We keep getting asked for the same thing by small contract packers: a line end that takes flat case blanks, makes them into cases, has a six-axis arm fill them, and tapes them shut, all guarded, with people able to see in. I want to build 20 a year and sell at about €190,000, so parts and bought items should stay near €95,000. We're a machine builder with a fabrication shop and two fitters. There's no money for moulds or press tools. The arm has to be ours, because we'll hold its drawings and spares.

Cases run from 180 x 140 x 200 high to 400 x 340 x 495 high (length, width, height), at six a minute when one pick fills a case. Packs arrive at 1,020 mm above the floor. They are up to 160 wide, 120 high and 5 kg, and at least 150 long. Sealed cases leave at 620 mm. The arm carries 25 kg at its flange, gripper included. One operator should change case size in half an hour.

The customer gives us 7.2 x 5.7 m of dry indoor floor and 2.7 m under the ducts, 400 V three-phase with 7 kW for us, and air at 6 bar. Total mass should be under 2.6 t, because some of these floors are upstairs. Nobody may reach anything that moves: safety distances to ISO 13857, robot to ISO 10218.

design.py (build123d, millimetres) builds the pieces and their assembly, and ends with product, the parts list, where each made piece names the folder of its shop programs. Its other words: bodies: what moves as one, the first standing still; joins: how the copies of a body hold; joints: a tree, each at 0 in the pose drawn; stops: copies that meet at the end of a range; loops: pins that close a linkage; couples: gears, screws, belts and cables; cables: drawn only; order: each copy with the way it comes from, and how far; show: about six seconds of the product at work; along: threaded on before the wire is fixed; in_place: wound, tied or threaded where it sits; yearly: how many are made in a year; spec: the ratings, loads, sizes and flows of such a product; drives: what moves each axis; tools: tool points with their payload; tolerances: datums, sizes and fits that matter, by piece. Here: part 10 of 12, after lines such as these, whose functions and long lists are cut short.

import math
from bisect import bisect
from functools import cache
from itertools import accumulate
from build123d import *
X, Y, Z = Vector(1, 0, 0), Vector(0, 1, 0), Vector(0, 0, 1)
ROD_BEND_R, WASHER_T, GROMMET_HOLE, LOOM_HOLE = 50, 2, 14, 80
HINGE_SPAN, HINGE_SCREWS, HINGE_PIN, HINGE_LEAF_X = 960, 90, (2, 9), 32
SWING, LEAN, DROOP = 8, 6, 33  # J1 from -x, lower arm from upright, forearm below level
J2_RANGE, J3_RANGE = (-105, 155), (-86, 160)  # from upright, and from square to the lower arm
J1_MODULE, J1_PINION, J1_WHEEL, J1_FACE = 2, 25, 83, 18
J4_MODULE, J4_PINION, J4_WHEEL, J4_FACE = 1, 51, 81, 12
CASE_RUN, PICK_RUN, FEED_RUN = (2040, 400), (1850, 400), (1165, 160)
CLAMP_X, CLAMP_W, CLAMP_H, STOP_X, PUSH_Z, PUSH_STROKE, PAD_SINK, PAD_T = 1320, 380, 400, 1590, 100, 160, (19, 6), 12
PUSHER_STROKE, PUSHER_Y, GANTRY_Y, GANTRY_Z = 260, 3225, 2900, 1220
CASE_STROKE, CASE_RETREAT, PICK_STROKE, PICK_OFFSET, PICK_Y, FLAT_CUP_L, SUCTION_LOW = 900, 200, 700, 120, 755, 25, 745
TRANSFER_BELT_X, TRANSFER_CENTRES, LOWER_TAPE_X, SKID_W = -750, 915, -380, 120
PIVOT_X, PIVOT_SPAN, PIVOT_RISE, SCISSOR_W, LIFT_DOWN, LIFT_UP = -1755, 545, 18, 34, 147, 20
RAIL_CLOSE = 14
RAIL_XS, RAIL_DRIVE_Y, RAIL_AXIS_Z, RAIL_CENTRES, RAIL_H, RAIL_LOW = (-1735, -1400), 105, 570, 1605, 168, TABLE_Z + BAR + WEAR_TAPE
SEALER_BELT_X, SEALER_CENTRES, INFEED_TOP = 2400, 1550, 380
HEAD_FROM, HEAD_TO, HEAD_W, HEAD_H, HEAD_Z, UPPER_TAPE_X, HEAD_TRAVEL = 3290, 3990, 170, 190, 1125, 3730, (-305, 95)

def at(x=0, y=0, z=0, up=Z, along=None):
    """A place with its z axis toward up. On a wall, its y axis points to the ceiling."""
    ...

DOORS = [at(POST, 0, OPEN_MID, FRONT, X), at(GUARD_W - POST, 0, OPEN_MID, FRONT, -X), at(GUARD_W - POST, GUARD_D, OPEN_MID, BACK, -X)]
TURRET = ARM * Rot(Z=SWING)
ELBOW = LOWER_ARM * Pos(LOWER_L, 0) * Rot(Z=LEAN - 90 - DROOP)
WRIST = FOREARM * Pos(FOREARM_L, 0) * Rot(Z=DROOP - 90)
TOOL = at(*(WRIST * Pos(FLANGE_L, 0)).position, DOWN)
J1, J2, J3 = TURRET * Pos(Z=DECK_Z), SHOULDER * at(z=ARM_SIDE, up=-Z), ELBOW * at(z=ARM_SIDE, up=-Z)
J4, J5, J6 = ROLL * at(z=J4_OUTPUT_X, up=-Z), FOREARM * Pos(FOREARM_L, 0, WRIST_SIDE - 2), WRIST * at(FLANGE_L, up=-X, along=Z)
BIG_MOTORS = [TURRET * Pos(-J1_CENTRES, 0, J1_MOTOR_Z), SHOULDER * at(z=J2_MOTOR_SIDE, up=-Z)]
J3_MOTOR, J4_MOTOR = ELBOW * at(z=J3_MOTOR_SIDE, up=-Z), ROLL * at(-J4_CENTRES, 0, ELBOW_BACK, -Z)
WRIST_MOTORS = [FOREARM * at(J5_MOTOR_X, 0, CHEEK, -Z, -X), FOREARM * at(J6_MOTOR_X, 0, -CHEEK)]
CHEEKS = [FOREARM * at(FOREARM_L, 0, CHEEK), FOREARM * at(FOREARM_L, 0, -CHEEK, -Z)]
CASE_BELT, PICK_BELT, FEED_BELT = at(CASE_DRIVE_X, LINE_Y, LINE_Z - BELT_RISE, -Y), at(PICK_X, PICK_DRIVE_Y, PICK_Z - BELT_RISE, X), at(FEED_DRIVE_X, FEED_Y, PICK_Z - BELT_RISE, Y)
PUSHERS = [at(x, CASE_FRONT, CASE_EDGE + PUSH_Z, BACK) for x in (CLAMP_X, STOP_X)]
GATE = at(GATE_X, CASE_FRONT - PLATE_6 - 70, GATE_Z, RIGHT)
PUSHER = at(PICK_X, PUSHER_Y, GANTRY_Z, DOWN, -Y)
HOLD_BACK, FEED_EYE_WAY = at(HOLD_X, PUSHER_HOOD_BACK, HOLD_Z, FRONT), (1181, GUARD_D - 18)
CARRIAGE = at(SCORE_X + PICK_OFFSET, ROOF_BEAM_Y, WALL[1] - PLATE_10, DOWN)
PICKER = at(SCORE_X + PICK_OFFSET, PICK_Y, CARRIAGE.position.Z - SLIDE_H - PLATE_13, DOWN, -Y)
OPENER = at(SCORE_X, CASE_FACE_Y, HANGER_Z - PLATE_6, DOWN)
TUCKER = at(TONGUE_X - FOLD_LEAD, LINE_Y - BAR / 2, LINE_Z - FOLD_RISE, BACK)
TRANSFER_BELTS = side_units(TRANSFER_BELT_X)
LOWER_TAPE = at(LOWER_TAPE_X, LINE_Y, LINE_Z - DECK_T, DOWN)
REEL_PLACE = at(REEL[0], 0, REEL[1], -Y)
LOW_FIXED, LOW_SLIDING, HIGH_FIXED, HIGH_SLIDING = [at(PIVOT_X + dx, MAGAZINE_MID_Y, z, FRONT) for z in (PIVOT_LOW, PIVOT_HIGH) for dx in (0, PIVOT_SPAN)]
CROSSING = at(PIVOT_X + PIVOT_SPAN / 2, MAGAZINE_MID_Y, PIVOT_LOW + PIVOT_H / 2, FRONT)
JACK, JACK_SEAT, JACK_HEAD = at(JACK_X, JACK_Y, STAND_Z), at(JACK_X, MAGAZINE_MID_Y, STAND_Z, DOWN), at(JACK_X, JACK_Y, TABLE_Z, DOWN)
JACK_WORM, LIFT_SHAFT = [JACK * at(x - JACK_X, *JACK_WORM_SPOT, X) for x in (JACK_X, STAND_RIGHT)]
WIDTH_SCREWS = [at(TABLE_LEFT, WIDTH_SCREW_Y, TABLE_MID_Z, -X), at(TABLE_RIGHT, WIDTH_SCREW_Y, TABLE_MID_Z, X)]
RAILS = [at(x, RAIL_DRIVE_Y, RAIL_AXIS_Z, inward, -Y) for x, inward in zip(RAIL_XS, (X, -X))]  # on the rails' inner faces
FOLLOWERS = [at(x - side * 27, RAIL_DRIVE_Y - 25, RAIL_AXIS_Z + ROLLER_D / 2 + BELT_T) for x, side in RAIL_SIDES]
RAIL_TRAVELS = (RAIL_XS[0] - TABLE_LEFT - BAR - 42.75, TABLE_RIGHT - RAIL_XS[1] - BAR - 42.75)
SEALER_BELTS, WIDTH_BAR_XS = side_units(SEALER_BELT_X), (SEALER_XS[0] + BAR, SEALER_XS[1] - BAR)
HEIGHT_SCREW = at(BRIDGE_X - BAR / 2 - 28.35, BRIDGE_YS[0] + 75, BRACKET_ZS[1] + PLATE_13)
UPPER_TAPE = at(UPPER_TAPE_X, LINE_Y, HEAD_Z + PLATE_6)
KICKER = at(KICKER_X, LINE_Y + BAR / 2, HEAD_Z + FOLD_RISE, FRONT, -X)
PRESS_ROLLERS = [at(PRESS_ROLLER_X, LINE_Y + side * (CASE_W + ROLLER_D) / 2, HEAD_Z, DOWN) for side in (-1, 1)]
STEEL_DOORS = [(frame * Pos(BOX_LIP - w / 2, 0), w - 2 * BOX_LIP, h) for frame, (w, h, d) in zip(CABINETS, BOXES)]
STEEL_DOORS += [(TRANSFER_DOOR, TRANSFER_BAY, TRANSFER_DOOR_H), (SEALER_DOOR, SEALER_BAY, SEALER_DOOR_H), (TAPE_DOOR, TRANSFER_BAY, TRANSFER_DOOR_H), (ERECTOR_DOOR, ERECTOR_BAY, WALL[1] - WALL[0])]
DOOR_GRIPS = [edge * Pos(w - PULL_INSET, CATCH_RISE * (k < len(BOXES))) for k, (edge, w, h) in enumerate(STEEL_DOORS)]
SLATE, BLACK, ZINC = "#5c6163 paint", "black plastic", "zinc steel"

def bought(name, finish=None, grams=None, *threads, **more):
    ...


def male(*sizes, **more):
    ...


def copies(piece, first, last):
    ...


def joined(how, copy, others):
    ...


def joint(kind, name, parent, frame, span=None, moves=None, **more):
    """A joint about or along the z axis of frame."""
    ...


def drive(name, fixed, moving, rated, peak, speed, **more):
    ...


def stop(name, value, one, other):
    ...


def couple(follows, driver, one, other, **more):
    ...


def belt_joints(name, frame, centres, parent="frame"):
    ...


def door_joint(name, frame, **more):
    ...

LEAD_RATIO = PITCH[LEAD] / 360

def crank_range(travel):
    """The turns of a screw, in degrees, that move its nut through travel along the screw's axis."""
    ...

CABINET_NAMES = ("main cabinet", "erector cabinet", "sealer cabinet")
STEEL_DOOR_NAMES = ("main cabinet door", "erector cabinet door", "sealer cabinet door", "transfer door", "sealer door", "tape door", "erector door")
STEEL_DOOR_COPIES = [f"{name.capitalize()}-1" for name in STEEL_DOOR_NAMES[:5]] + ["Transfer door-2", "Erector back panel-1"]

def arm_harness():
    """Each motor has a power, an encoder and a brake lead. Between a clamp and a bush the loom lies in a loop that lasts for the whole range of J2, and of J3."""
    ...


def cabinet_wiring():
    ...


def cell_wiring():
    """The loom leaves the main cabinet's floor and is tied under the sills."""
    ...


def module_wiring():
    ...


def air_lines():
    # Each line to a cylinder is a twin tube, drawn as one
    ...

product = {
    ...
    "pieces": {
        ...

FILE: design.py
        "Button screw M6x16, lock patch": bought("ISO7380 M6x16"),
        "Cap screw M6x20, thread lock": bought("ISO4762 M6x20"),
        "Cap screw M6x25, thread lock": bought("ISO4762 M6x25"),
        "Button screw M5x16, lock patch": bought("ISO7380 M5x16"),
        "Cap screw M6x35, thread lock": bought("ISO4762 M6x35"),
        "Cap screw M10x35, thread lock": bought("ISO4762 M10x35"),
        "Cap screw M12x40, thread lock": bought("ISO4762 M12x40"),
        "Cap screw M10x55, thread lock": bought("ISO4762 M10x55"),
        "Cap screw M8x25, thread lock": bought("ISO4762 M8x25"),
        "Cap screw M8x40, thread lock": bought("ISO4762 M8x40"),
        "Button screw M4x8, lock patch": bought("ISO7380 M4x8"),
        "Cap screw M5x20, thread lock": bought("ISO4762 M5x20"),
        "Cap screw M10x40, thread lock": bought("ISO4762 M10x40"),
        "Cap screw M4x12, thread lock": bought("ISO4762 M4x12"),
        "Cap screw M5x45, thread lock": bought("ISO4762 M5x45"),
        "Cap screw M3x6, thread lock": bought("ISO4762 M3x6"),
        "Cap screw M16x45, thread lock": bought("ISO4762 M16x45"),
        "Washer screw M6x20": bought("button head screw M6x20 with captive 18 mm washer and nylon lock patch", ZINC, 8, male(6, 0, WASHER_T - 20)),
    },
    "bodies": {
        "frame": ["Hinge post-1"],
        "case conveyor": ["Wide drum shaft-1", *copies("Drum disc", 1, 2), "Wide drum-1", *copies("Flange bearing insert", 1, 2), "Drum key-1", "Gearmotor hollow shaft-1"],
        "pick conveyor": ["Wide drum shaft-2", *copies("Drum disc", 3, 4), "Wide drum-2", *copies("Flange bearing insert", 3, 4), "Drum key-2", "Gearmotor hollow shaft-2"],
        "case conveyor idler": ["Wide roller-1"],
        "pick conveyor idler": ["Wide roller-2"],
        "feed conveyor": ["Narrow drum shaft-1", *copies("Drum disc", 5, 6), "Narrow drum-1", *copies("Flange bearing insert", 5, 6), "Drum key-3", "Gearmotor hollow shaft-3"],
        "feed conveyor idler": ["Narrow roller-1"],
        "case clamp": ["Cylinder yoke-1", "Push pad-1", *copies("Washer screw M6x16", 17, 18)],
        "case stop": ["Cylinder yoke-2", "Push pad-2", *copies("Washer screw M6x16", 19, 20)],
        "entry gate": ["Rotary table-1", "Gate boom-1", *copies("Button screw M6x12, lock patch", 11, 12)],
        "product pusher": ["Pusher carriage-1", "Pusher blade-1", *copies("Button screw M6x12, lock patch", 13, 16)],
        "table": ["Table side bar-1", *copies("Erector rail", 7, 8), *copies("Pivot lug", 3, 4), *copies("Slotted lug", 3, 4), "Jack bar-1", *copies("Rail guide rod", 1, 2), *copies("Rod collar", 1, 2), "Table side bar-2", *copies("Wear tape", 1, 3), *copies("Rivet nut", 31, 32), "Jack spindle-1", *copies("Cap screw M6x25, thread lock", 5, 6)],
        "left rail": [*copies("Guide sleeve", 1, 2), "Rail carrier-1", "Rail carrier-2", "Magazine rail-1", "Rail bed-1", "Blank guide-1", "Finger post-1", "Retaining finger-1", "Short shutter tie-1", *copies("Shutter slat", 1, 7), "Short shutter tie-2", "Photocell-6", "Lead nut-1", "Blank feed gearmotor-1", *copies("Button screw M5x16, lock patch", 9, 12), "Short idler pin-1", "Lock nut M12-3", "Blank belt-1"],
        "right rail": [*copies("Guide sleeve", 3, 4), "Rail carrier-3", "Rail carrier-4", "Magazine rail-2", "Rail bed-2", "Blank guide-2", "Finger post-2", "Retaining finger-2", "Long shutter tie-1", *copies("Shutter slat", 8, 18), "Long shutter tie-2", "Photocell-7", "Lead nut-2", "Blank feed gearmotor-2", *copies("Button screw M5x16, lock patch", 13, 16), "Short idler pin-2", "Lock nut M12-4", "Blank belt-2"],
        "outer scissor": [*copies("Scissor arm", 1, 2), "Pivot rod-1", "Pivot rod-5", *copies("Rod collar", 7, 8)],
        "inner scissor": [*copies("Scissor arm", 3, 4), *copies("Pivot rod", 2, 4), *copies("Rod collar", 3, 6)],
        "case carriage": ["Case axis carriage-1", "Cross beam-1", *copies("Cap screw M6x25, thread lock", 1, 4), "Pick axis-1", *copies("Cap screw M6x20, thread lock", 9, 12)],
        "blank pick": ["Pick axis carriage-1", "Suction plate-1", "Suction rib-1", "Vacuum manifold-1", *copies("Blank cup", 1, 4), "Rotary actuator-2", *copies("Button screw M6x16, lock patch", 5, 6), *copies("Cap screw M6x20, thread lock", 13, 16)],
        "opening plate": ["Rotary table-2", "Opening plate-1", "Suction rib-2", *copies("Button screw M6x12, lock patch", 25, 26), *copies("Blank cup", 5, 8)],
        "flap tucker": ["Rotary table-3", "Folding arm-1", *copies("Button screw M6x12, lock patch", 27, 28)],
        "lower reel": ["Reel hub-1", "Tape roll-1"],
        "front transfer belt": ["Side belt motor shaft-1", "Side belt pulley-1", "Set screw M6x16, thread lock-1"],
        "front transfer belt idler": ["Side idler-1"],
        "rear transfer belt": ["Side belt motor shaft-2", "Side belt pulley-2", "Set screw M6x16, thread lock-2"],
        "rear transfer belt idler": ["Side idler-2"],
        "left crank": ["Screw collar-1", "Left width screw-1", "Screw collar-3", "Hand crank-1"],
        "right crank": ["Screw collar-2", "Long screw-1", "Screw collar-4", "Hand crank-2"],
        "left blank feed": ["Blank feed motor shaft-1", "Blank feed pulley-1", "Set screw M6x16, thread lock-3"],
        "right blank feed": ["Blank feed motor shaft-2", "Blank feed pulley-2", "Set screw M6x16, thread lock-4"],
        "left blank feed idler": ["Short idler-1"],
        "right blank feed idler": ["Short idler-2"],
        "lift crank": ["Jack worm-1", "Jack coupling-1", "Lift shaft-1", "Hand crank-3"],
        "left follower": ["Follower foot-1", "Follower post-1"],
        "right follower": ["Follower foot-2", "Follower post-2"],
        "front sealer belt": ["Side belt motor shaft-3", "Side belt pulley-3", "Set screw M6x16, thread lock-5"],
        "front sealer belt idler": ["Side idler-3"],
        "rear sealer belt": ["Side belt motor shaft-4", "Side belt pulley-4", "Set screw M6x16, thread lock-6"],
        "rear sealer belt idler": ["Side idler-4"],
        "sealer head": ["Head floor-1", *copies("Head side", 1, 2), "Head end-1", "Bridge beam-1", "Head nose-1", "Kicker plate-1", *copies("Rod foot", 4, 5), "Ski stay-1", "Ski-1", *copies("Plough", 3, 4), "Nut lug-1", *copies("Bridge bush", 1, 2), "Lead nut-3", "Rotary actuator-4", *copies("Button screw M6x16, lock patch", 21, 22), "Tape head-2", *copies("Button screw M6x12, lock patch", 35, 38), *copies("Short idler pin", 3, 4), *copies("Lock nut M12", 7, 8)],
        "flap kicker": ["Rotary table-4", "Folding arm-2", *copies("Button screw M6x12, lock patch", 33, 34)],
        "upper reel": ["Reel hub-2", "Tape roll-2"],
        "front flap roller": ["Short idler-3"],
        "rear flap roller": ["Short idler-4"],
        "height crank": ["Screw collar-5", "Long screw-2", "Screw collar-6", "Hand crank-4"],
        "turret": ["Turret-1", "J1 reducer case-1", *copies("Cap screw M10x35, thread lock", 13, 24), "J1 cable sleeve-1", "Big servo stator-1", "J2 reducer case-1",
                   *copies("Cap screw M10x55, thread lock", 1, 12), "Big servo stator-2", *copies("Cap screw M8x25, thread lock", 1, 8), *copies("Big servo ring", 1, 2),
                   *copies("Grease nipple", 1, 4), "Harness clamp-1", "J2 stop-1"],
        "J1 input": ["J1 reducer input-1", "J1 centre gear-1"],
        "J1 rotor": ["Big servo rotor-1", "J1 pinion-1"],
        "lower arm": ["J2 reducer output-1", "Lower arm-1", *copies("Cap screw M12x40, thread lock", 10, 21), "J3 reducer output-1", *copies("Cap screw M10x40, thread lock", 1, 9),
                      "Shoulder cover-1", "Elbow cover-1", *copies("Button screw M4x8, lock patch", 5, 12), *copies("Stop pin", 1, 2), *copies("Harness bush", 1, 2)],
        "J2 rotor": ["J2 reducer input-1", "Big servo rotor-2"],
        "elbow": ["Elbow housing-1", "J3 reducer case-1", *copies("Cap screw M8x40, thread lock", 1, 12), "Elbow servo stator-1", *copies("Cap screw M6x20, thread lock", 21, 24),
                  "Motor cap-1", *copies("Button screw M4x8, lock patch", 1, 4), "Tool coupling-1", "Tail bearing outer-1", "Roll servo stator-1",
                  *copies("Cap screw M5x20, thread lock", 1, 4), "J4 circular spline-1", *copies("Cap screw M6x25, thread lock", 7, 14), "Elbow servo ring-1", "Roll servo ring-1",
                  *copies("Grease nipple", 5, 8), "Harness clamp-2", "Panel grommet-3", "J3 stop-1"],
        "J3 rotor": ["J3 reducer input-1", "Elbow servo rotor-1"],
        "J4 input": ["Tail bearing inner-1", "J4 hollow shaft-1", "Roll shaft key-1", "J4 gear-1", "J4 wave generator-1"],
        "J4 rotor": ["Roll servo rotor-1", "J4 pinion-1"],
        "forearm": ["Forearm-1", "J4 cable sleeve-1", "J4 flexspline-1", "J5 circular spline-1", *copies("Cap screw M5x20, thread lock", 5, 12), "Wrist bearing inner-1", "Wrist trunnion-1",
                    *copies("Shaft bearing outer", 1, 2), *copies("Cap screw M5x20, thread lock", 19, 22), "Wrist servo stator-1", "Motor plate-1",
                    *copies("Cap screw M4x12, thread lock", 1, 4), "Wrist servo stator-2", "Motor plate-2", *copies("Cap screw M4x12, thread lock", 5, 8),
                    *copies("Button screw M5x16, lock patch", 25, 32), "J5 belt-1", "J6 belt-1", *copies("Belt cover", 1, 2), *copies("Cap screw M5x45, thread lock", 1, 6), "Forearm flange-1",
                    *copies("Cap screw M8x25, thread lock", 9, 16), *copies("Cap screw M6x25, thread lock", 15, 22)],
        "wrist": ["Wrist housing-1", "J5 flexspline-1", *copies("Cap screw M6x20, thread lock", 25, 30), "J6 gearbox case-1", *copies("Cap screw M5x20, thread lock", 13, 18),
                  "Wrist bearing outer-1", "Hose clip-1"],
        "J5 input": ["J5 wave generator-1", "Timing pulley-3"],
        "tool": ["Tool flange-1", "Flange dowel-1", "Tool stem-1", *copies("Cap screw M6x20, thread lock", 31, 34), "Vacuum chamber-1", "Chamber seal-1", "Tool plate-1",
                 *copies("Cap screw M6x35, thread lock", 3, 12), *copies("Suction cup", 1, 12), *copies("Vacuum ejector", 1, 2), *copies("Flange dowel", 2, 3),
                 *copies("Cap screw M6x20, thread lock", 35, 38)],
        "J6 input": ["J6 gearbox input-1", *copies("Shaft bearing inner", 1, 2), "J6 cross shaft-1", "Cross shaft key-1", "Gearbox input key-1", "Timing pulley-4"],
        "J5 rotor": ["Wrist servo rotor-1", "Timing pulley-1"],
        "J6 rotor": ["Wrist servo rotor-2", "Timing pulley-2"],
        "left door": ["Wide door-1", *copies("Hinge door leaf", 1, 2), *copies("Washer screw M6x16", 57, 60), "Lock strike-1", "Door handle-1", *copies("Washer screw M6x20", 23, 24),
                      "Door stiffener-1", *copies("Washer screw M6x20", 29, 32)],
        "rear door": ["Wide door-2", *copies("Hinge door leaf", 5, 6), *copies("Washer screw M6x16", 65, 68), "Lock strike-3", "Door handle-3", *copies("Washer screw M6x20", 27, 28),
                      "Door stiffener-3", *copies("Washer screw M6x20", 37, 40)],
        "right door": ["Narrow door-1", *copies("Hinge door leaf", 3, 4), *copies("Washer screw M6x16", 61, 64), "Lock strike-2", "Door handle-2", *copies("Washer screw M6x20", 25, 26),
                       "Door stiffener-2", *copies("Washer screw M6x20", 33, 36)],
        "main cabinet door": ["Main cabinet door-1", "Earth stud-5", "Earth lug-5", "Earth nut-5", "Isolator handle-1", "Button nut-8", "Filter fan-1", "Outlet filter-1", "Cam lock housing-1",
                              "Button nut-9", *copies("Weld hinge door leaf", 1, 2), "Main door gasket-1"],
        "main cabinet lock": ["Cam lock spindle-1", "Lock cam-1", "Button screw M6x12, lock patch-49"],
        "erector cabinet door": ["Erector cabinet door-1", "Earth stud-6", "Earth lug-6", "Earth nut-6", "Cam lock housing-2", "Button nut-10", *copies("Weld hinge door leaf", 3, 4),
                                 "Erector door gasket-1"],
        "erector cabinet lock": ["Cam lock spindle-2", "Lock cam-2", "Button screw M6x12, lock patch-50"],
        "sealer cabinet door": ["Sealer cabinet door-1", "Earth stud-7", "Earth lug-7", "Earth nut-7", "Cam lock housing-3", "Button nut-11", *copies("Weld hinge door leaf", 5, 6),
                                "Sealer door gasket-1"],
        "sealer cabinet lock": ["Cam lock spindle-3", "Lock cam-3", "Button screw M6x12, lock patch-51"],
        "transfer door": ["Transfer door-1", *copies("Weld hinge door leaf", 7, 8), "Flush pull-1"],
        "tape door": ["Transfer door-2", *copies("Weld hinge door leaf", 11, 12), "Flush pull-2"],
        "sealer door": ["Sealer door-1", "Door handle-4", *copies("Button screw M6x12, lock patch", 52, 53), *copies("Weld hinge door leaf", 9, 10)],
        "hold-back": ["Cylinder yoke-3", "Push pad-3", *copies("Washer screw M6x16", 77, 78)],
        "erector door": ["Erector back panel-1", *copies("Weld hinge door leaf", 13, 14), "Flush pull-3"],
    },
    "joints": [
        # Doors swing by hand; shut, a magnet or a cam holds them
        *[joint("hinge", name, "frame", door * at(HINGE_PIN[0], 0, HINGE_PIN[1], -Y), (0, 90), holds_by="hand")
          for name, door in zip(("left door", "right door", "rear door"), DOORS)],
        # The arm's own ranges. In the cell the safe motion monitor's zones keep it off the guard, and limit the full turn of J1 (ISO 10218-1, 5.12.3).
        # J2 and J3, which their weight can move, meet padded stops 2 degrees beyond their ranges.
        joint("hinge", "J1", "frame", TURRET, (-180 - SWING, 180 - SWING), "turret"),
        joint("hinge", "J2", "turret", J2, [end - LEAN for end in J2_RANGE], "lower arm"),
        joint("hinge", "J3", "lower arm", ELBOW, [end + DROOP - LEAN for end in J3_RANGE], "elbow"),
        joint("hinge", "J4", "elbow", J4, (-200, 200), "forearm"),
        joint("hinge", "J5", "forearm", WRIST, (-150 + 90 - DROOP, 150 + 90 - DROOP), "wrist"),
        joint("hinge", "J6", "wrist", TOOL, (-455, 455), "tool"),
        joint("hinge", "J1 input", "turret", J1),
        joint("hinge", "J1 rotor", "turret", BIG_MOTORS[0]),
        joint("hinge", "J2 rotor", "turret", BIG_MOTORS[1]),
        joint("hinge", "J3 rotor", "elbow", J3_MOTOR),
        joint("hinge", "J4 input", "elbow", J4),
        joint("hinge", "J4 rotor", "elbow", J4_MOTOR),
        joint("hinge", "J5 input", "forearm", J5),
        joint("hinge", "J5 rotor", "forearm", WRIST_MOTORS[0] * at(up=-Z)),
        joint("hinge", "J6 input", "forearm", CHEEKS[1]),
        joint("hinge", "J6 rotor", "forearm", WRIST_MOTORS[1] * at(up=-Z)),
        *belt_joints("case conveyor", CASE_BELT, CASE_RUN[0]),
        *belt_joints("pick conveyor", PICK_BELT, PICK_RUN[0]),
        *belt_joints("feed conveyor", FEED_BELT, FEED_RUN[0]),
        joint("slide", "case clamp", "frame", PUSHERS[0], (0, PUSH_STROKE)),
        joint("slide", "case stop", "frame", PUSHERS[1], (0, PUSH_STROKE)),
        joint("hinge", "entry gate", "frame", GATE, (-90, 0)),
        joint("slide", "product pusher", "frame", PUSHER * at(up=X), (0, PUSHER_STROKE)),
        joint("slide", "hold-back", "frame", HOLD_BACK, (0, PUSH_STROKE)),
        joint("slide", "case carriage", "frame", CARRIAGE * at(up=X), (-CASE_RETREAT, CASE_STROKE - CASE_RETREAT)),
        joint("slide", "blank pick", "case carriage", PICKER * at(up=X), (0, PICK_STROKE)),
        joint("hinge", "opening plate", "blank pick", OPENER * at(up=-Z), (0, 90)),
        joint("hinge", "flap tucker", "frame", TUCKER, (0, 90)),
        joint("hinge", "lower reel", "frame", LOWER_TAPE * REEL_PLACE),
        *belt_joints("front transfer belt", TRANSFER_BELTS[0], TRANSFER_CENTRES),
        *belt_joints("rear transfer belt", TRANSFER_BELTS[1], TRANSFER_CENTRES),
        joint("hinge", "lift crank", "frame", LIFT_SHAFT, (-360 * LIFT_DOWN, 360 * LIFT_UP), holds_by=["Jack worm-1", "Jack housing-1"]),
        joint("slide", "table", "frame", JACK, (-LIFT_DOWN, LIFT_UP)),
        joint("hinge", "inner scissor", "frame", LOW_FIXED),
        joint("hinge", "outer scissor", "inner scissor", CROSSING),
        joint("hinge", "left crank", "table", WIDTH_SCREWS[0], crank_range((-RAIL_CLOSE, RAIL_TRAVELS[0]))),
        joint("hinge", "right crank", "table", WIDTH_SCREWS[1], crank_range((0, RAIL_TRAVELS[1]))),
        joint("slide", "left rail", "table", WIDTH_SCREWS[0], (-RAIL_CLOSE, RAIL_TRAVELS[0])),
        joint("slide", "right rail", "table", WIDTH_SCREWS[1], (0, RAIL_TRAVELS[1])),
        *belt_joints("left blank feed", RAILS[0], RAIL_CENTRES, "left rail"),
        *belt_joints("right blank feed", RAILS[1], RAIL_CENTRES, "right rail"),
        *[joint("slide", f"{side} follower", f"{side} rail", place, (0, 100), loose=True) for side, place in zip(("left", "right"), FOLLOWERS)],  # lifted off to load blanks
        *belt_joints("front sealer belt", SEALER_BELTS[0], SEALER_CENTRES),
        *belt_joints("rear sealer belt", SEALER_BELTS[1], SEALER_CENTRES),
        joint("hinge", "height crank", "frame", HEIGHT_SCREW, crank_range(HEAD_TRAVEL)),
        joint("slide", "sealer head", "frame", HEIGHT_SCREW, HEAD_TRAVEL),
        joint("hinge", "flap kicker", "sealer head", KICKER, (0, 90)),
        joint("hinge", "upper reel", "sealer head", UPPER_TAPE * REEL_PLACE),
        joint("hinge", "front flap roller", "sealer head", PRESS_ROLLERS[0]),
        joint("hinge", "rear flap roller", "sealer head", PRESS_ROLLERS[1]),
        *[door_joint(name, edge) for name, (edge, _, _) in zip(STEEL_DOOR_NAMES, STEEL_DOORS)],
        *[joint("hinge", f"{name} lock", f"{name} door", DOOR_GRIPS[k - 1], (-90, 0), holds_by=[f"Cam lock spindle-{k}", f"Cam lock housing-{k}"]) for k, name in enumerate(CABINET_NAMES, 1)],
    ],
    "stops": [
        stop("left door", 0, "Wide door-1", "Pane tab-43"),
        stop("right door", 0, "Narrow door-1", "Pane tab-45"),
        stop("rear door", 0, "Wide door-2", "Pane tab-47"),
        *[stop(name, 90, f"Hinge door leaf-{k}", f"Hinge post leaf-{k}") for name, k in (("left door", 1), ("right door", 3), ("rear door", 5))],
        *[stop(name, end, f"Cylinder yoke-{k}", f"Guided cylinder-{k}") for k, name in enumerate(("case clamp", "case stop", "hold-back"), 1) for end in (0, PUSH_STROKE)],
        *[stop("product pusher", end, "Pusher carriage-1", "Pusher barrel-1") for end in (0, PUSHER_STROKE)],
        *[stop("case carriage", end - CASE_RETREAT, "Case axis carriage-1", "Case axis-1") for end in (0, CASE_STROKE)],
        *[stop("blank pick", end, "Pick axis carriage-1", "Pick axis-1") for end in (0, PICK_STROKE)],
        *[stop("table", end, "Jack spindle-1", "Jack housing-1") for end in (-LIFT_DOWN, LIFT_UP)],
        stop("left rail", -RAIL_CLOSE, "Guide sleeve-2", "Rod collar-1"),
        stop("right rail", 0, "Guide sleeve-4", "Rod collar-2"),
        stop("left rail", RAIL_TRAVELS[0], "Lead nut-1", "Screw collar-1"),
        stop("right rail", RAIL_TRAVELS[1], "Lead nut-2", "Screw collar-2"),
        stop("sealer head", HEAD_TRAVEL[0], "Bridge bush-1", "Rod bracket-1"),
        stop("sealer head", HEAD_TRAVEL[1], "Bridge bush-1", "Screw bracket-1"),
        *[stop(name, 0, door, rest) for name, door, rest in zip(STEEL_DOOR_NAMES, STEEL_DOOR_COPIES, copies("Door buffer", 1, 3) + copies("Door catch", 1, 4))],
        *[stop(f"{name} lock", end, f"Cam lock spindle-{k}", f"Cam lock housing-{k}") for k, name in enumerate(CABINET_NAMES, 1) for end in (-90, 0)],
        *[stop(name, 90, f"Weld hinge door leaf-{2 * k}", f"Weld hinge frame leaf-{2 * k}") for k, name in enumerate(STEEL_DOOR_NAMES, 1)],
    ],
    "couples": [
        couple("J1 input", "J1", "J1 reducer input-1", "J1 reducer output-1", ratio=36.75, unit=True),
        couple("J1 rotor", "J1 input", "J1 pinion-1", "J1 centre gear-1", ratio=-J1_WHEEL / J1_PINION),
        couple("J2 rotor", "J2", "J2 reducer input-1", "J2 reducer output-1", ratio=121, unit=True),
        couple("J3 rotor", "J3", "J3 reducer input-1", "J3 reducer output-1", ratio=121, unit=True),
        couple("J4 input", "J4", "J4 wave generator-1", "J4 flexspline-1", ratio=-50, unit=True),
        couple("J4 rotor", "J4 input", "J4 pinion-1", "J4 gear-1", ratio=-J4_WHEEL / J4_PINION),
        couple("J5 input", "J5", "J5 wave generator-1", "J5 flexspline-1", ratio=-80, unit=True),
        couple("J5 rotor", "J5 input", "Timing pulley-1", "Timing pulley-3", belt="J5 belt-1"),
        couple("J6 input", "J6", "J6 gearbox input-1", "Tool flange-1", ratio=40, unit=True),  # J5's own turn adds to it
        couple("J6 rotor", "J6 input", "Timing pulley-2", "Timing pulley-4", belt="J6 belt-1"),
        couple("case conveyor idler", "case conveyor", "Wide roller-1", "Wide drum-1", belt="Case belt-1"),
        couple("pick conveyor idler", "pick conveyor", "Wide roller-2", "Wide drum-2", belt="Pick belt-1"),
        couple("feed conveyor idler", "feed conveyor", "Narrow roller-1", "Narrow drum-1", belt="Feed belt-1"),
        couple("front transfer belt idler", "front transfer belt", "Side idler-1", "Side belt pulley-1", belt="Transfer side belt-1"),
        couple("rear transfer belt idler", "rear transfer belt", "Side idler-2", "Side belt pulley-2", belt="Transfer side belt-2"),
        couple("table", "lift crank", "Jack spindle-1", "Jack worm-1", ratio=1 / 360, unit=True),
        couple("left rail", "left crank", "Lead nut-1", "Left width screw-1", ratio=-LEAD_RATIO),
        couple("right rail", "right crank", "Lead nut-2", "Long screw-1", ratio=-LEAD_RATIO),
        *[couple(f"{side} blank feed idler", f"{side} blank feed", f"Short idler-{k}", f"Blank feed pulley-{k}", belt=f"Blank belt-{k}") for k, side in enumerate(("left", "right"), 1)],
        couple("front sealer belt idler", "front sealer belt", "Side idler-3", "Side belt pulley-3", belt="Sealer side belt-1"),
        couple("rear sealer belt idler", "rear sealer belt", "Side idler-4", "Side belt pulley-4", belt="Sealer side belt-2"),
        couple("sealer head", "height crank", "Lead nut-3", "Long screw-2", ratio=-LEAD_RATIO),
    ],
    "drives": [
        # With the gripper counted inside the payload, J2 and J3 stay under their rated torque at full reach.
        drive("J1", "Big servo stator-1", "Big servo rotor-1", 980, 2450, 210, brake=True),
        drive("J2", "Big servo stator-2", "Big servo rotor-2", 1180, 3000, 210, brake=True),
        drive("J3", "Elbow servo stator-1", "Elbow servo rotor-1", 410, 1020, 265, brake=True),
        drive("J4", "Roll servo stator-1", "Roll servo rotor-1", 70, 210, 420, brake=True),
        drive("J5", "Wrist servo stator-1", "Wrist servo rotor-1", 63, 137, 420, brake=True),
        drive("J6", "Wrist servo stator-2", "Wrist servo rotor-2", 32, 80, 885, brake=True, **{"with": "J5"}),
        *[drive(f"{name} conveyor", f"Conveyor gearmotor-{k}", f"Gearmotor hollow shaft-{k}", 20, 36, 560) for k, name in enumerate(("case", "pick", "feed"), 1)],
        *[drive(name, f"Guided cylinder-{k}", f"Cylinder yoke-{k}", 240, 290, 300) for k, name in enumerate(("case clamp", "case stop", "hold-back"), 1)],
        drive("entry gate", "Rotary actuator-1", "Rotary table-1", 8, 10, 180),
        drive("product pusher", "Pusher barrel-1", "Pusher carriage-1", 380, 480, 500),
        drive("case carriage", "Case axis-1", "Case axis carriage-1", 200, 500, 1500),
        drive("blank pick", "Pick axis-1", "Pick axis carriage-1", 200, 500, 1500),
        drive("opening plate", "Rotary actuator-2", "Rotary table-2", 8, 10, 180),
        drive("flap tucker", "Rotary actuator-3", "Rotary table-3", 8, 10, 300),
        *[drive(f"{side} transfer belt", f"Side belt gearmotor-{k}", f"Side belt motor shaft-{k}", 13, 22, 670) for k, side in enumerate(("front", "rear"), 1)],
        *[drive(f"{side} blank feed", f"Blank feed gearmotor-{k}", f"Blank feed motor shaft-{k}", 6, 10, 180) for k, side in enumerate(("left", "right"), 1)],
        *[drive(f"{side} sealer belt", f"Side belt gearmotor-{k}", f"Side belt motor shaft-{k}", 13, 22, 670) for k, side in enumerate(("front", "rear"), 3)],
        drive("flap kicker", "Rotary actuator-4", "Rotary table-4", 8, 10, 300),
    ],
    "tools": [
        {"on": "Tool flange-1", "at": TOOL.position, "payload_kg": 25},  # at the flange: the gripper and 17 kg of product
    ],
    "loops": [
        {"between": ["table", "outer scissor"], "at": HIGH_FIXED.position, "axis": Y},
        {"between": ["frame", "outer scissor"], "at": LOW_SLIDING.position, "axis": Y, "type": "slot", "along": X},
        {"between": ["table", "inner scissor"], "at": HIGH_SLIDING.position, "axis": Y, "type": "slot", "along": X},
    ],
    # Supply rails
    #   400 V 3~ 32 A: mains lead > main isolator > breaker 1 (16 A) > two safety contactors in series > servo amplifier, three inverters, and the erector's and sealer's feeders, each with a breaker.
    #   24 V 20 A: breaker 2 > power supply > eight-channel fuse > logic controller, safety controller, network switch, touch panel, fan, remote IO, valves, sensors, locks and lamps.
    #   Brake 24 V 3 A: the amplifier's brake output > robot lead > brake board in the arm's base (5 A fuse, six outlets with flyback diodes).
    #   Earth: a core in every 400 V cable, to the earth terminals of each terminal row, and on to a stud on each back plate, each cabinet door and the arm's connector plate.
    #   Air 6 bar: service unit > a dump valve and a valve terminal each for the erector and the cell. The case clamp is regulated to 2 bar, the hold-back to 1.5 bar (74 N).
    # Loads, their drivers and their cables
    #   J1 to J6 motors: amplifier axes 1 to 6 (6 A rated, 25 A peak); a 19 x 1.5 lead to the base's 18-pole power socket, then a screened 4 x 1.5 (J1 to J3) or 4 x 0.5 (J4 to J6, 5 A peak) to each motor.
    #   Their encoders, the brake supply and the gripper: a lead of their own to the 36-pole signal socket, then two screened pairs to each encoder and a lead from the brake board to each brake.
    #   Case, pick and feed conveyor motors: inverters 1 to 3, a 4 x 1.5 lead each. Transfer and sealer belt motors: motor starters 1 to 4, a 4 x 1 lead each.
    #   Case and pick axes: the erector's breaker, a hybrid power and bus cable each. Module switch and push button: the sealer's terminals.
    #   Blank feed motors, the erector's valves, vacuum switch and station: the erector's remote IO.
    #   Cell valves: logic controller. The gripper's valves and vacuum switches: the amplifier's tool port, by the 4 mm lead in the arm.
    #   Five emergency stops, the pendant's stop and enabling switch, request box, rear reset, three door locks with their corner switches, four door switches, light curtain and safe motion monitor:
    #   safety controller, two channels, each with a contactor's coil and feedback contact; it also drops the amplifier's torque and both dump valves. The stop inside the guard and the button beside it cut the door magnets.
    #   Bus: logic controller > safety controller, amplifier, three inverters, and by the terminals the touch panel, both linear axes and both remote IO.
    "cables": [
        *arm_harness(), *cabinet_wiring(), *cell_wiring(), *module_wiring(), *air_lines(),
    ],
    "show": [
        {"move": {f"{name} lock": -90 for name in CABINET_NAMES}, "seconds": 0.2},
        {"move": {"J1": -8, "J2": 1, "J3": 0, "J5": 1, "J6": -8, "product pusher": PUSHER_STROKE, "hold-back": 70, "pick conveyor": 300, "blank pick": 690, "case stop": PUSH_STROKE, "case conveyor": -500}, "seconds": 1},
        {"move": {"J2": -4, "J3": 14, "J5": -18, "entry gate": -90, "product pusher": 0, "blank pick": 280, "case carriage": -70, "case clamp": 20}, "seconds": 0.8},
        {"move": {"J1": 39.7, "J2": -11.8, "J3": 10, "J5": -21.8, "J6": -50.3, "opening plate": 90, "case carriage": -CASE_RETREAT, "feed conveyor": 400, "hold-back": 0}, "seconds": 0.8},
        {"move": {"J2": -7.6, "J3": -9.5, "J5": 1.9, "blank pick": 0, "flap kicker": 90}, "seconds": 0.6},
        {"move": {"J2": 8.6, "J3": -20.3, "J5": 28.9, "case carriage": -15}, "seconds": 0.6},
        {"move": {"J2": -7.6, "J3": -9.5, "J5": 1.9, "flap tucker": 90, "flap kicker": 0}, "seconds": 0.5},
        {"move": {"J2": -11.8, "J3": 10, "J5": -21.8, "case carriage": CASE_STROKE - CASE_RETREAT, "case clamp": 0, "case stop": 0}, "seconds": 0.7},
        {"move": {"J1": 0, "J2": 0, "J3": 0, "J5": 0, "J6": 0, "case carriage": 0, "opening plate": 0, "flap tucker": 0, "entry gate": 0, "case conveyor": -1100,
                  "front transfer belt": -750, "rear transfer belt": 750, "front sealer belt": -750, "rear sealer belt": 750}, "seconds": 1.2},
    ],
    # Welds are MIG fillets on tube and plate, and TIG stitches on sheet; stainless is welded to steel with 309L. A frame is coated whole, in one colour, and its tones are those of its faces
    # The weld-on hinges are welded before coating, and the doors are lifted on to them last
    # "glue" on a keyed hub, a key or a sleeve is retaining compound; "press" on a tape roll is its card core on a sprung hub
    "joins": [
        *joined("weld", "Front bay rail-1", ["Hinge post-1", "Guard post-1"]),
        *joined("weld", "Front bay rail-2", ["Hinge post-2", "Guard post-3"]),
        *joined("weld", "Front bay rail-3", ["Hinge post-1", "Guard post-1"]),
        *joined("weld", "Front bay rail-4", ["Hinge post-2", "Guard post-3"]),
        *joined("weld", "Rear bay rail-1", ["Guard post-2", "Guard post-5"]),
        *joined("weld", "Rear bay rail-2", ["Hinge post-3", "Guard post-4"]),
        *joined("weld", "Rear bay rail-3", ["Guard post-2", "Guard post-5"]),
        *joined("weld", "Rear bay rail-4", ["Hinge post-3", "Guard post-4"]),
        *joined("weld", "Guard sill-1", [*copies("Hinge post", 1, 2)]),
        *joined("weld", "Guard sill-2", [*copies("Front bay rail", 1, 2)]),
        *joined("weld", "Guard sill-3", [*copies("Rear bay rail", 1, 2)]),
        *joined("weld", "Guard sill-4", ["Hinge post-3", "Guard post-5"]),
        *joined("weld", "Guard rail-1", [*copies("Front bay rail", 1, 2)]),
        *joined("weld", "Guard rail-2", ["Guard post-2", "Guard post-4"]),
        *joined("weld", "Guard rail-3", ["Guard post-1", "Guard post-3"]),
        *joined("weld", "Guard rail-4", ["Guard post-2", "Guard post-4"]),
        *joined("weld", "Guard rail-5", ["Hinge post-3", "Guard post-5"]),
        *joined("weld", "Front top rail-1", [*copies("Hinge post", 1, 2)]),
        *joined("weld", "Lock mullion-1", ["Guard sill-1", "Front top rail-1"]),
        *joined("weld", "Lock mullion-2", ["Guard sill-1", "Front top rail-1"]),

        *joined("weld", "Lock mullion-3", ["Guard sill-4", "Guard rail-5"]),
        *joined("weld", "Mullion-1", ["Rear bay rail-1", "Rear bay rail-3"]),
        *joined("weld", "Mullion-2", ["Rear bay rail-2", "Rear bay rail-4"]),
        *joined("weld", "Mid rail-1", ["Guard post-5", "Mullion-1"]),
        *joined("weld", "Deck bearer-1", [*copies("Guard sill", 3, 4)]),
        *joined("weld", "Deck plate-1", [*copies("Guard sill", 3, 4), "Deck bearer-1"]),
        *joined("weld", "Beacon gusset-1", ["Hinge post-1", "Front bay rail-3", "Front top rail-1"]),
        *joined("weld", "Gusset-1", ["Hinge post-2", "Front bay rail-4", "Front top rail-1"]),
        *joined("weld", "Gusset-2", ["Guard post-3", "Front bay rail-4", "Guard rail-3"]),
        *joined("weld", "Gusset-3", ["Guard post-1", "Front bay rail-3", "Guard rail-3"]),
        *joined("weld", "Gusset-4", ["Guard post-2", "Rear bay rail-3", "Guard rail-4"]),
        *joined("weld", "Gusset-5", ["Guard post-4", "Rear bay rail-4", "Guard rail-4"]),
        *joined("weld", "Gusset-6", ["Hinge post-3", "Rear bay rail-4", "Guard rail-5"]),
        *joined("weld", "Gusset-7", ["Guard post-5", "Rear bay rail-3", "Guard rail-5"]),
        *joined("weld", "Foot plate-1", ["Guard sill-1"]),
        *joined("weld", "Foot plate-2", ["Guard sill-2"]),
        *joined("weld", "Foot plate-3", ["Guard sill-3"]),
        *joined("weld", "Foot plate-4", ["Guard sill-4"]),
        *joined("weld", "Foot plate-5", ["Guard sill-1"]),
        *joined("weld", "Foot plate-6", ["Guard sill-2"]),
        *joined("weld", "Foot plate-7", ["Guard sill-3"]),
        *joined("weld", "Foot plate-8", ["Guard sill-4"]),
        *joined("weld", "Pedestal column-1", [*copies("Link plate", 1, 2)]),
        *joined("weld", "Pedestal foot-1", ["Pedestal column-1"]),
        *joined("weld", "Pedestal top-1", ["Pedestal column-1"]),
        *joined("weld", "Pane tab-1", ["Lock mullion-2"]),
        *joined("weld", "Pane tab-2", ["Lock mullion-2"]),
        *joined("weld", "Pane tab-3", ["Lock mullion-2"]),
        *joined("weld", "Pane tab-4", ["Lock mullion-1"]),
        *joined("weld", "Pane tab-5", ["Lock mullion-1"]),
        *joined("weld", "Pane tab-6", ["Lock mullion-1"]),
        *joined("weld", "Pane tab-7", ["Mullion-1"]),
        *joined("weld", "Pane tab-8", ["Mullion-1"]),
        *joined("weld", "Pane tab-9", ["Mullion-1"]),
        *joined("weld", "Pane tab-10", ["Guard post-2"]),
        *joined("weld", "Pane tab-11", ["Guard post-2"]),
        *joined("weld", "Pane tab-12", ["Guard post-2"]),
        *joined("weld", "Pane tab-13", ["Guard post-5"]),
        *joined("weld", "Pane tab-14", ["Guard post-5"]),
        *joined("weld", "Pane tab-15", ["Mullion-1"]),
        *joined("weld", "Pane tab-16", ["Mullion-1"]),
        *joined("weld", "Pane tab-17", ["Guard post-5"]),
        *joined("weld", "Pane tab-18", ["Guard post-5"]),
        *joined("weld", "Pane tab-19", ["Mullion-1"]),
        *joined("weld", "Pane tab-20", ["Mullion-1"]),
        *joined("weld", "Pane tab-21", ["Guard post-4"]),
        *joined("weld", "Pane tab-22", ["Guard post-4"]),
        *joined("weld", "Pane tab-23", ["Mullion-2"]),
        *joined("weld", "Pane tab-24", ["Mullion-2"]),
        *joined("weld", "Pane tab-25", ["Hinge post-3"]),
        *joined("weld", "Pane tab-26", ["Hinge post-3"]),
        *joined("weld", "Pane tab-27", ["Hinge post-3"]),
        *joined("weld", "Pane tab-28", ["Mullion-2"]),
        *joined("weld", "Pane tab-29", ["Mullion-2"]),
        *joined("weld", "Pane tab-30", ["Mullion-2"]),
        *joined("weld", "Pane tab-31", ["Guard post-1"]),
        *joined("weld", "Pane tab-32", ["Hinge post-1"]),
        *joined("weld", "Pane tab-33", ["Hinge post-2"]),
        *joined("weld", "Pane tab-34", ["Guard post-3"]),
        *joined("weld", "Pane tab-35", ["Lock mullion-3"]),
        *joined("weld", "Pane tab-36", ["Lock mullion-3"]),
        *joined("weld", "Pane tab-37", ["Guard post-5"]),
        *joined("weld", "Pane tab-38", ["Guard post-5"]),
        *joined("weld", "Pane tab-39", ["Lock mullion-3"]),
        *joined("weld", "Pane tab-40", ["Lock mullion-3"]),
        *joined("weld", "Pane tab-41", ["Guard post-5"]),
        *joined("weld", "Pane tab-42", ["Guard post-5"]),
        *joined("weld", "Pane tab-43", ["Lock mullion-1"]),
        *joined("weld", "Pane tab-44", ["Lock mullion-1"]),
        *joined("weld", "Pane tab-45", ["Lock mullion-2"]),
        *joined("weld", "Pane tab-46", ["Lock mullion-2"]),
        *joined("weld", "Pane tab-47", ["Lock mullion-3"]),
        *joined("weld", "Pane tab-48", ["Lock mullion-3"]),
        *joined("weld", "Kick panel-1", ["Guard post-4", "Rear bay rail-2", "Mullion-2"]),
        *joined("weld", "Valve recess-1", [*copies("Lock mullion", 1, 2)]),
        *joined("weld", "Recess lid-1", ["Guard sill-1", "Valve recess-1"]),
        *joined("weld", "Recess lid-2", [*copies("Lock mullion", 1, 2), "Valve recess-1"]),
        *joined("weld", "Panel hanger-1", ["Front top rail-1"]),
        *joined("weld", "Operator box-1", ["Panel hanger-1"]),
        *joined("weld", "Pane tab-49", ["Operator box-1"]),
        *joined("weld", "Pane tab-50", ["Operator box-1"]),
        *joined("weld", "Pane tab-51", ["Operator box-1"]),
        *joined("weld", "Pane tab-52", ["Operator box-1"]),
        *joined("weld", "Pane tab-53", ["Hinge post-1"]),
        *joined("weld", "Pane tab-54", ["Guard post-1"]),
        *joined("weld", "Pane tab-55", ["Hinge post-2"]),
        *joined("weld", "Pane tab-56", ["Guard post-3"]),
        *joined("weld", "Pane tab-57", ["Guard sill-4"]),
        *joined("weld", "Pane tab-58", ["Guard sill-4"]),
        *joined("weld", "Conveyor stub-1", ["Guard rail-1"]),
        *joined("weld", "Conveyor stub-2", ["Guard rail-1"]),
        *joined("weld", "Conveyor stub-3", ["Guard sill-2"]),
        *joined("weld", "Conveyor stub-4", ["Guard sill-2"]),
        *joined("weld", "Deck bearer-4", [*copies("Conveyor stub", 1, 2)]),
        *joined("weld", "Deck bearer-5", [*copies("Conveyor stub", 3, 4)]),
        *joined("weld", "Conveyor bracket-1", ["Deck bearer-4"]),
        *joined("weld", "Conveyor bracket-2", ["Deck bearer-4"]),
        *joined("weld", "Conveyor bracket-3", ["Deck bearer-5"]),
        *joined("weld", "Conveyor bracket-4", ["Deck bearer-5"]),
        *joined("weld", "Case conveyor side-1", [*copies("Conveyor bracket", 1, 2)]),
        *joined("weld", "Case conveyor side-2", [*copies("Conveyor bracket", 3, 4)]),
        *joined("weld", "Weld nut M10-1", ["Case conveyor side-1"]),
        *joined("weld", "Weld nut M10-2", ["Case conveyor side-1"]),
        *joined("weld", "Weld nut M10-3", ["Case conveyor side-2"]),
        *joined("weld", "Weld nut M10-4", ["Case conveyor side-2"]),
        *joined("weld", "Weld nut M10-5", ["Case conveyor side-1"]),
        *joined("weld", "Case conveyor bed-1", [*copies("Case conveyor side", 1, 2)]),
        *joined("weld", "Fence pad-1", ["Case conveyor side-2"]),
        *joined("weld", "Fence pad-2", ["Case conveyor side-2"]),
        *joined("weld", "Fence pad-3", ["Case conveyor side-2"]),
        *joined("weld", "Gate stand-1", ["Conveyor bracket-1"]),
        *joined("weld", "Sensor post-1", ["Case conveyor side-1"]),
        *joined("weld", "Sensor post-2", ["Case conveyor side-1"]),
        *joined("weld", "Guide pad-1", ["Case conveyor side-1"]),
        *joined("weld", "Guide pad-2", ["Case conveyor side-1"]),
        *joined("weld", "Clamp plate-1", ["Case conveyor side-1"]),
        *joined("weld", "Stop plate-1", ["Case conveyor side-1"]),
        *joined("weld", "Trestle leg-1", ["Guard rail-2"]),
        *joined("weld", "Trestle leg-2", ["Guard rail-2"]),
        *joined("weld", "Trestle leg-3", ["Guard sill-4"]),
        *joined("weld", "Trestle leg-4", ["Guard sill-4"]),
        *joined("weld", "Foot plate-9", ["Trestle leg-1"]),
        *joined("weld", "Foot plate-10", ["Trestle leg-2"]),
        *joined("weld", "Foot plate-11", ["Trestle leg-3"]),
        *joined("weld", "Foot plate-12", ["Trestle leg-4"]),
        *joined("weld", "Pick trestle bar-1", [*copies("Trestle leg", 1, 2)]),
        *joined("weld", "Pick trestle bar-2", [*copies("Trestle leg", 3, 4)]),
        *joined("weld", "Pick conveyor side-1", [*copies("Pick trestle bar", 1, 2)]),
        *joined("weld", "Pick conveyor side-2", [*copies("Pick trestle bar", 1, 2)]),
        *joined("weld", "Weld nut M10-6", ["Pick conveyor side-1"]),
        *joined("weld", "Weld nut M10-7", ["Pick conveyor side-1"]),
        *joined("weld", "Weld nut M10-8", ["Pick conveyor side-2"]),
        *joined("weld", "Weld nut M10-9", ["Pick conveyor side-2"]),
        *joined("weld", "Weld nut M10-10", ["Pick conveyor side-1"]),
        *joined("weld", "Pick conveyor bed-1", [*copies("Pick conveyor side", 1, 2)]),
        *joined("weld", "Product stop-1", [*copies("Pick conveyor side", 1, 2)]),
        *joined("weld", "Gantry post-1", ["Pick conveyor side-2"]),
        *joined("weld", "Gantry post-2", ["Pick conveyor side-1"]),
        *joined("weld", "Gantry bar-1", [*copies("Gantry post", 1, 2)]),
        *joined("weld", "Gantry plate-1", ["Gantry bar-1"]),
        *joined("weld", "Main cabinet half-1", ["Rear bay rail-2"]),
        *joined("weld", "Main cabinet half-2", ["Hinge post-3", "Rear bay rail-2", "Main cabinet half-1"]),
        *joined("weld", "Main back plate-1", [*copies("Main cabinet half", 1, 2)]),
        *joined("weld", "Earth stud-1", ["Main back plate-1"]),
        *joined("weld", "Catch tab-1", ["Main cabinet half-2"]),
        *joined("weld", "Main cabinet top-1", [*copies("Main cabinet half", 1, 2)]),
        *joined("weld", "Main cabinet floor-1", [*copies("Main cabinet half", 1, 2)]),
        *joined("crimp", "Rivet nut-1", ["Hinge post-1"]),
        *joined("crimp", "Rivet nut-2", ["Hinge post-1"]),
        *joined("crimp", "Rivet nut-3", ["Hinge post-1"]),
        *joined("crimp", "Rivet nut-4", ["Hinge post-1"]),
        *joined("crimp", "Rivet nut-5", ["Hinge post-2"]),
        *joined("crimp", "Rivet nut-6", ["Hinge post-2"]),
        *joined("crimp", "Rivet nut-7", ["Hinge post-2"]),
        *joined("crimp", "Rivet nut-8", ["Hinge post-2"]),
        *joined("crimp", "Rivet nut-9", ["Hinge post-3"]),
        *joined("crimp", "Rivet nut-10", ["Hinge post-3"]),
        *joined("crimp", "Rivet nut-11", ["Hinge post-3"]),
        *joined("crimp", "Rivet nut-12", ["Hinge post-3"]),
        *joined("crimp", "Rivet nut-13", ["Lock mullion-1"]),
        *joined("crimp", "Rivet nut-14", ["Lock mullion-1"]),
        *joined("crimp", "Rivet nut-15", ["Lock mullion-2"]),
        *joined("crimp", "Rivet nut-16", ["Lock mullion-2"]),
        *joined("crimp", "Rivet nut-17", ["Lock mullion-3"]),
        *joined("crimp", "Rivet nut-18", ["Lock mullion-3"]),
        *joined("weld", "Drum disc-1", ["Wide drum shaft-1"]),
        *joined("weld", "Drum disc-2", ["Wide drum shaft-1"]),
        *joined("weld", "Wide drum-1", [*copies("Drum disc", 1, 2)]),
        *joined("weld", "Drum disc-3", ["Wide drum shaft-2"]),
        *joined("weld", "Drum disc-4", ["Wide drum shaft-2"]),
        *joined("weld", "Wide drum-2", [*copies("Drum disc", 3, 4)]),
        *joined("clamp", "Flange bearing insert-1", ["Wide drum shaft-1"]),
        *joined("clamp", "Flange bearing insert-2", ["Wide drum shaft-1"]),
        *joined("clamp", "Flange bearing insert-3", ["Wide drum shaft-2"]),
        *joined("clamp", "Flange bearing insert-4", ["Wide drum shaft-2"]),
        *joined("clamp", "Gearmotor hollow shaft-1", ["Wide drum shaft-1"]),
        *joined("clamp", "Gearmotor hollow shaft-2", ["Wide drum shaft-2"]),
        *joined("weld", "Foot plate-13", ["Trestle leg-5"]),
        *joined("weld", "Foot plate-14", ["Trestle leg-6"]),
        *joined("weld", "Foot plate-15", ["Trestle leg-7"]),
        *joined("weld", "Foot plate-16", ["Trestle leg-8"]),
        *joined("weld", "Feed trestle bar-1", [*copies("Trestle leg", 5, 6)]),
        *joined("weld", "Feed trestle bar-2", [*copies("Trestle leg", 7, 8)]),
        *joined("weld", "Feed conveyor side-1", [*copies("Feed trestle bar", 1, 2)]),
        *joined("weld", "Feed conveyor side-2", [*copies("Feed trestle bar", 1, 2)]),
        *joined("weld", "Weld nut M10-11", ["Feed conveyor side-1"]),
        *joined("weld", "Weld nut M10-12", ["Feed conveyor side-1"]),
        *joined("weld", "Weld nut M10-13", ["Feed conveyor side-2"]),
        *joined("weld", "Weld nut M10-14", ["Feed conveyor side-2"]),
        *joined("weld", "Weld nut M10-15", ["Feed conveyor side-1"]),
        *joined("weld", "Feed conveyor bed-1", [*copies("Feed conveyor side", 1, 2)]),
        *joined("weld", "Feed stop-1", [*copies("Feed conveyor side", 1, 2), "Feed conveyor bed-1"]),
        *joined("weld", "Feed guide-1", ["Feed conveyor side-1"]),
        *joined("weld", "Feed guide-2", ["Feed conveyor side-2"]),
        *joined("weld", "Link plate-3", ["Trestle leg-5"]),
        *joined("weld", "Link plate-4", ["Trestle leg-7"]),
        *joined("weld", "Drum disc-5", ["Narrow drum shaft-1"]),
        *joined("weld", "Drum disc-6", ["Narrow drum shaft-1"]),
        *joined("weld", "Narrow drum-1", [*copies("Drum disc", 5, 6)]),
        *joined("clamp", "Flange bearing insert-5", ["Narrow drum shaft-1"]),
        *joined("clamp", "Flange bearing insert-6", ["Narrow drum shaft-1"]),
        *joined("clamp", "Gearmotor hollow shaft-3", ["Narrow drum shaft-1"]),
        *joined("weld", "Fence arm-1", ["Rear fence-1"]),
        *joined("weld", "Fence arm-2", ["Rear fence-1"]),
        *joined("weld", "Fence arm-3", ["Rear fence-1"]),
        *joined("crimp", "Rivet nut-19", ["Rear fence-1"]),
        *joined("crimp", "Rivet nut-20", ["Rear fence-1"]),
        *joined("crimp", "Rivet nut-21", ["Rear fence-1"]),
        *joined("crimp", "Rivet nut-22", ["Rear fence-1"]),
        *joined("weld", "Erector rail-1", ["Frame post-1", "Frame post-3"]),
        *joined("weld", "Erector rail-2", ["Frame post-2", "Frame post-4"]),
        *joined("weld", "Erector rail-3", ["Frame post-1", "Frame post-3"]),
        *joined("weld", "Erector rail-4", ["Frame post-2", "Frame post-4"]),
        *joined("weld", "Erector cross rail-1", [*copies("Frame post", 1, 2)]),
        *joined("weld", "Erector cross rail-2", [*copies("Frame post", 3, 4)]),
        *joined("weld", "Erector cross rail-3", [*copies("Frame post", 5, 6)]),
        *joined("weld", "Erector cross rail-4", [*copies("Frame post", 1, 2)]),
        *joined("weld", "Erector cross rail-5", [*copies("Frame post", 3, 4)]),
        *joined("weld", "Erector cross rail-6", [*copies("Frame post", 5, 6)]),
        *joined("weld", "Erector cross rail-7", [*copies("Frame post", 1, 2)]),
        *joined("weld", "Erector rail-5", [*copies("Erector cross rail", 1, 2)]),
        *joined("weld", "Erector rail-6", [*copies("Erector cross rail", 4, 5)]),
        *joined("weld", "Transfer rail-1", ["Frame post-3", "Frame post-5"]),
        *joined("weld", "Transfer rail-2", ["Frame post-4", "Frame post-6"]),
        *joined("weld", "Transfer rail-3", [*copies("Erector cross rail", 5, 6)]),
        *joined("weld", "Transfer rail-4", ["Frame post-4", "Frame post-6"]),
        *joined("weld", "Foot plate-17", ["Frame post-1"]),
        *joined("weld", "Foot plate-18", ["Frame post-2"]),
        *joined("weld", "Foot plate-19", ["Frame post-3"]),
        *joined("weld", "Foot plate-20", ["Frame post-4"]),
        *joined("weld", "Foot plate-21", ["Frame post-5"]),
        *joined("weld", "Foot plate-22", ["Frame post-6"]),
        *joined("weld", "Post cap-1", ["Frame post-1"]),
        *joined("weld", "Post cap-2", ["Frame post-2"]),
        *joined("weld", "Post cap-3", ["Frame post-3"]),
        *joined("weld", "Post cap-4", ["Frame post-4"]),
        *joined("weld", "Post cap-5", ["Frame post-5"]),
        *joined("weld", "Post cap-6", ["Frame post-6"]),
        *joined("weld", "Link plate-5", ["Erector cross rail-6"]),
        *joined("weld", "Link plate-6", ["Frame post-6"]),
        *joined("weld", "Slide pad-1", ["Erector rail-6"]),
        *joined("weld", "Slide pad-2", ["Transfer rail-3"]),
        *joined("weld", "Tucker plate-1", ["Erector rail-5"]),
        *joined("weld", "Rod foot-1", ["Erector rail-5"]),
        *joined("weld", "Tongue-1", ["Rod foot-1"]),
        *joined("weld", "Erector width bar-1", [*copies("Frame post", 3, 4)]),
        *joined("weld", "Erector width bar-2", [*copies("Frame post", 5, 6)]),
        *joined("weld", "Transfer skid-1", [*copies("Erector width bar", 1, 2)]),
        *joined("weld", "Plough-1", ["Transfer skid-1"]),
        *joined("weld", "Plough-2", ["Transfer skid-1"]),
        *joined("weld", "Rod foot-2", ["Erector rail-1"]),
        *joined("weld", "Rod foot-3", ["Erector rail-1"]),
        *joined("weld", "Stand front bar-1", [*copies("Rod foot", 2, 3)]),
        *joined("weld", "Stand side bar-1", ["Stand front bar-1"]),
        *joined("weld", "Stand side bar-2", ["Stand front bar-1"]),
        *joined("weld", "Stand front bar-2", [*copies("Stand side bar", 1, 2)]),
        *joined("weld", "Foot plate-23", ["Stand front bar-2"]),
        *joined("weld", "Foot plate-24", ["Stand front bar-2"]),
        *joined("weld", "Pivot lug-1", ["Stand front bar-1"]),
        *joined("weld", "Pivot lug-2", ["Stand front bar-2"]),
        *joined("weld", "Slotted lug-1", ["Stand front bar-1"]),
        *joined("weld", "Slotted lug-2", ["Stand front bar-2"]),
        *joined("weld", "Header panel-1", ["Frame post-1", "Frame post-3", "Erector rail-3"]),
        *joined("weld", "Magazine hood-1", ["Frame post-1", "Frame post-3", "Header panel-1"]),
        *joined("weld", "Lower end panel-1", [*copies("Frame post", 1, 2), "Erector cross rail-1", "Erector cross rail-7"]),
        *joined("weld", "Upper end panel-1", [*copies("Frame post", 1, 2), "Erector cross rail-4", "Erector cross rail-7"]),
        *joined("weld", "Transfer end panel-1", [*copies("Frame post", 5, 6), "Erector cross rail-6"]),
        *joined("weld", "Erector roof-1", [*copies("Erector rail", 3, 4), *copies("Erector cross rail", 4, 5), "Erector rail-6"]),
        *joined("weld", "Erector rail-7", ["Table side bar-1"]),
        *joined("weld", "Erector rail-8", ["Table side bar-1"]),
        *joined("weld", "Pivot lug-3", ["Erector rail-8"]),
        *joined("weld", "Pivot lug-4", ["Erector rail-7"]),
        *joined("weld", "Slotted lug-3", ["Erector rail-8"]),
        *joined("weld", "Slotted lug-4", ["Erector rail-7"]),
        *joined("weld", "Jack bar-1", ["Table side bar-1"]),
        *joined("weld", "Rail guide rod-1", ["Table side bar-1"]),
        *joined("weld", "Rail guide rod-2", ["Table side bar-1"]),
        *joined("weld", "Rail carrier-1", ["Guide sleeve-1"]),
        *joined("weld", "Rail carrier-2", ["Guide sleeve-2"]),
        *joined("clamp", "Rod collar-1", ["Rail guide rod-2"]),
        *joined("clamp", "Rod collar-2", ["Rail guide rod-2"]),
        *joined("weld", "Rail carrier-3", ["Guide sleeve-3"]),
        *joined("weld", "Rail carrier-4", ["Guide sleeve-4"]),
        *joined("weld", "Table side bar-2", [*copies("Erector rail", 7, 8), "Jack bar-1", *copies("Rail guide rod", 1, 2)]),
        *joined("weld", "Magazine rail-1", ["Rail carrier-1", "Rail carrier-2"]),
        *joined("weld", "Magazine rail-2", ["Rail carrier-3", "Rail carrier-4"]),
        *joined("weld", "Rail bed-1", ["Magazine rail-1"]),
        *joined("weld", "Rail bed-2", ["Magazine rail-2"]),
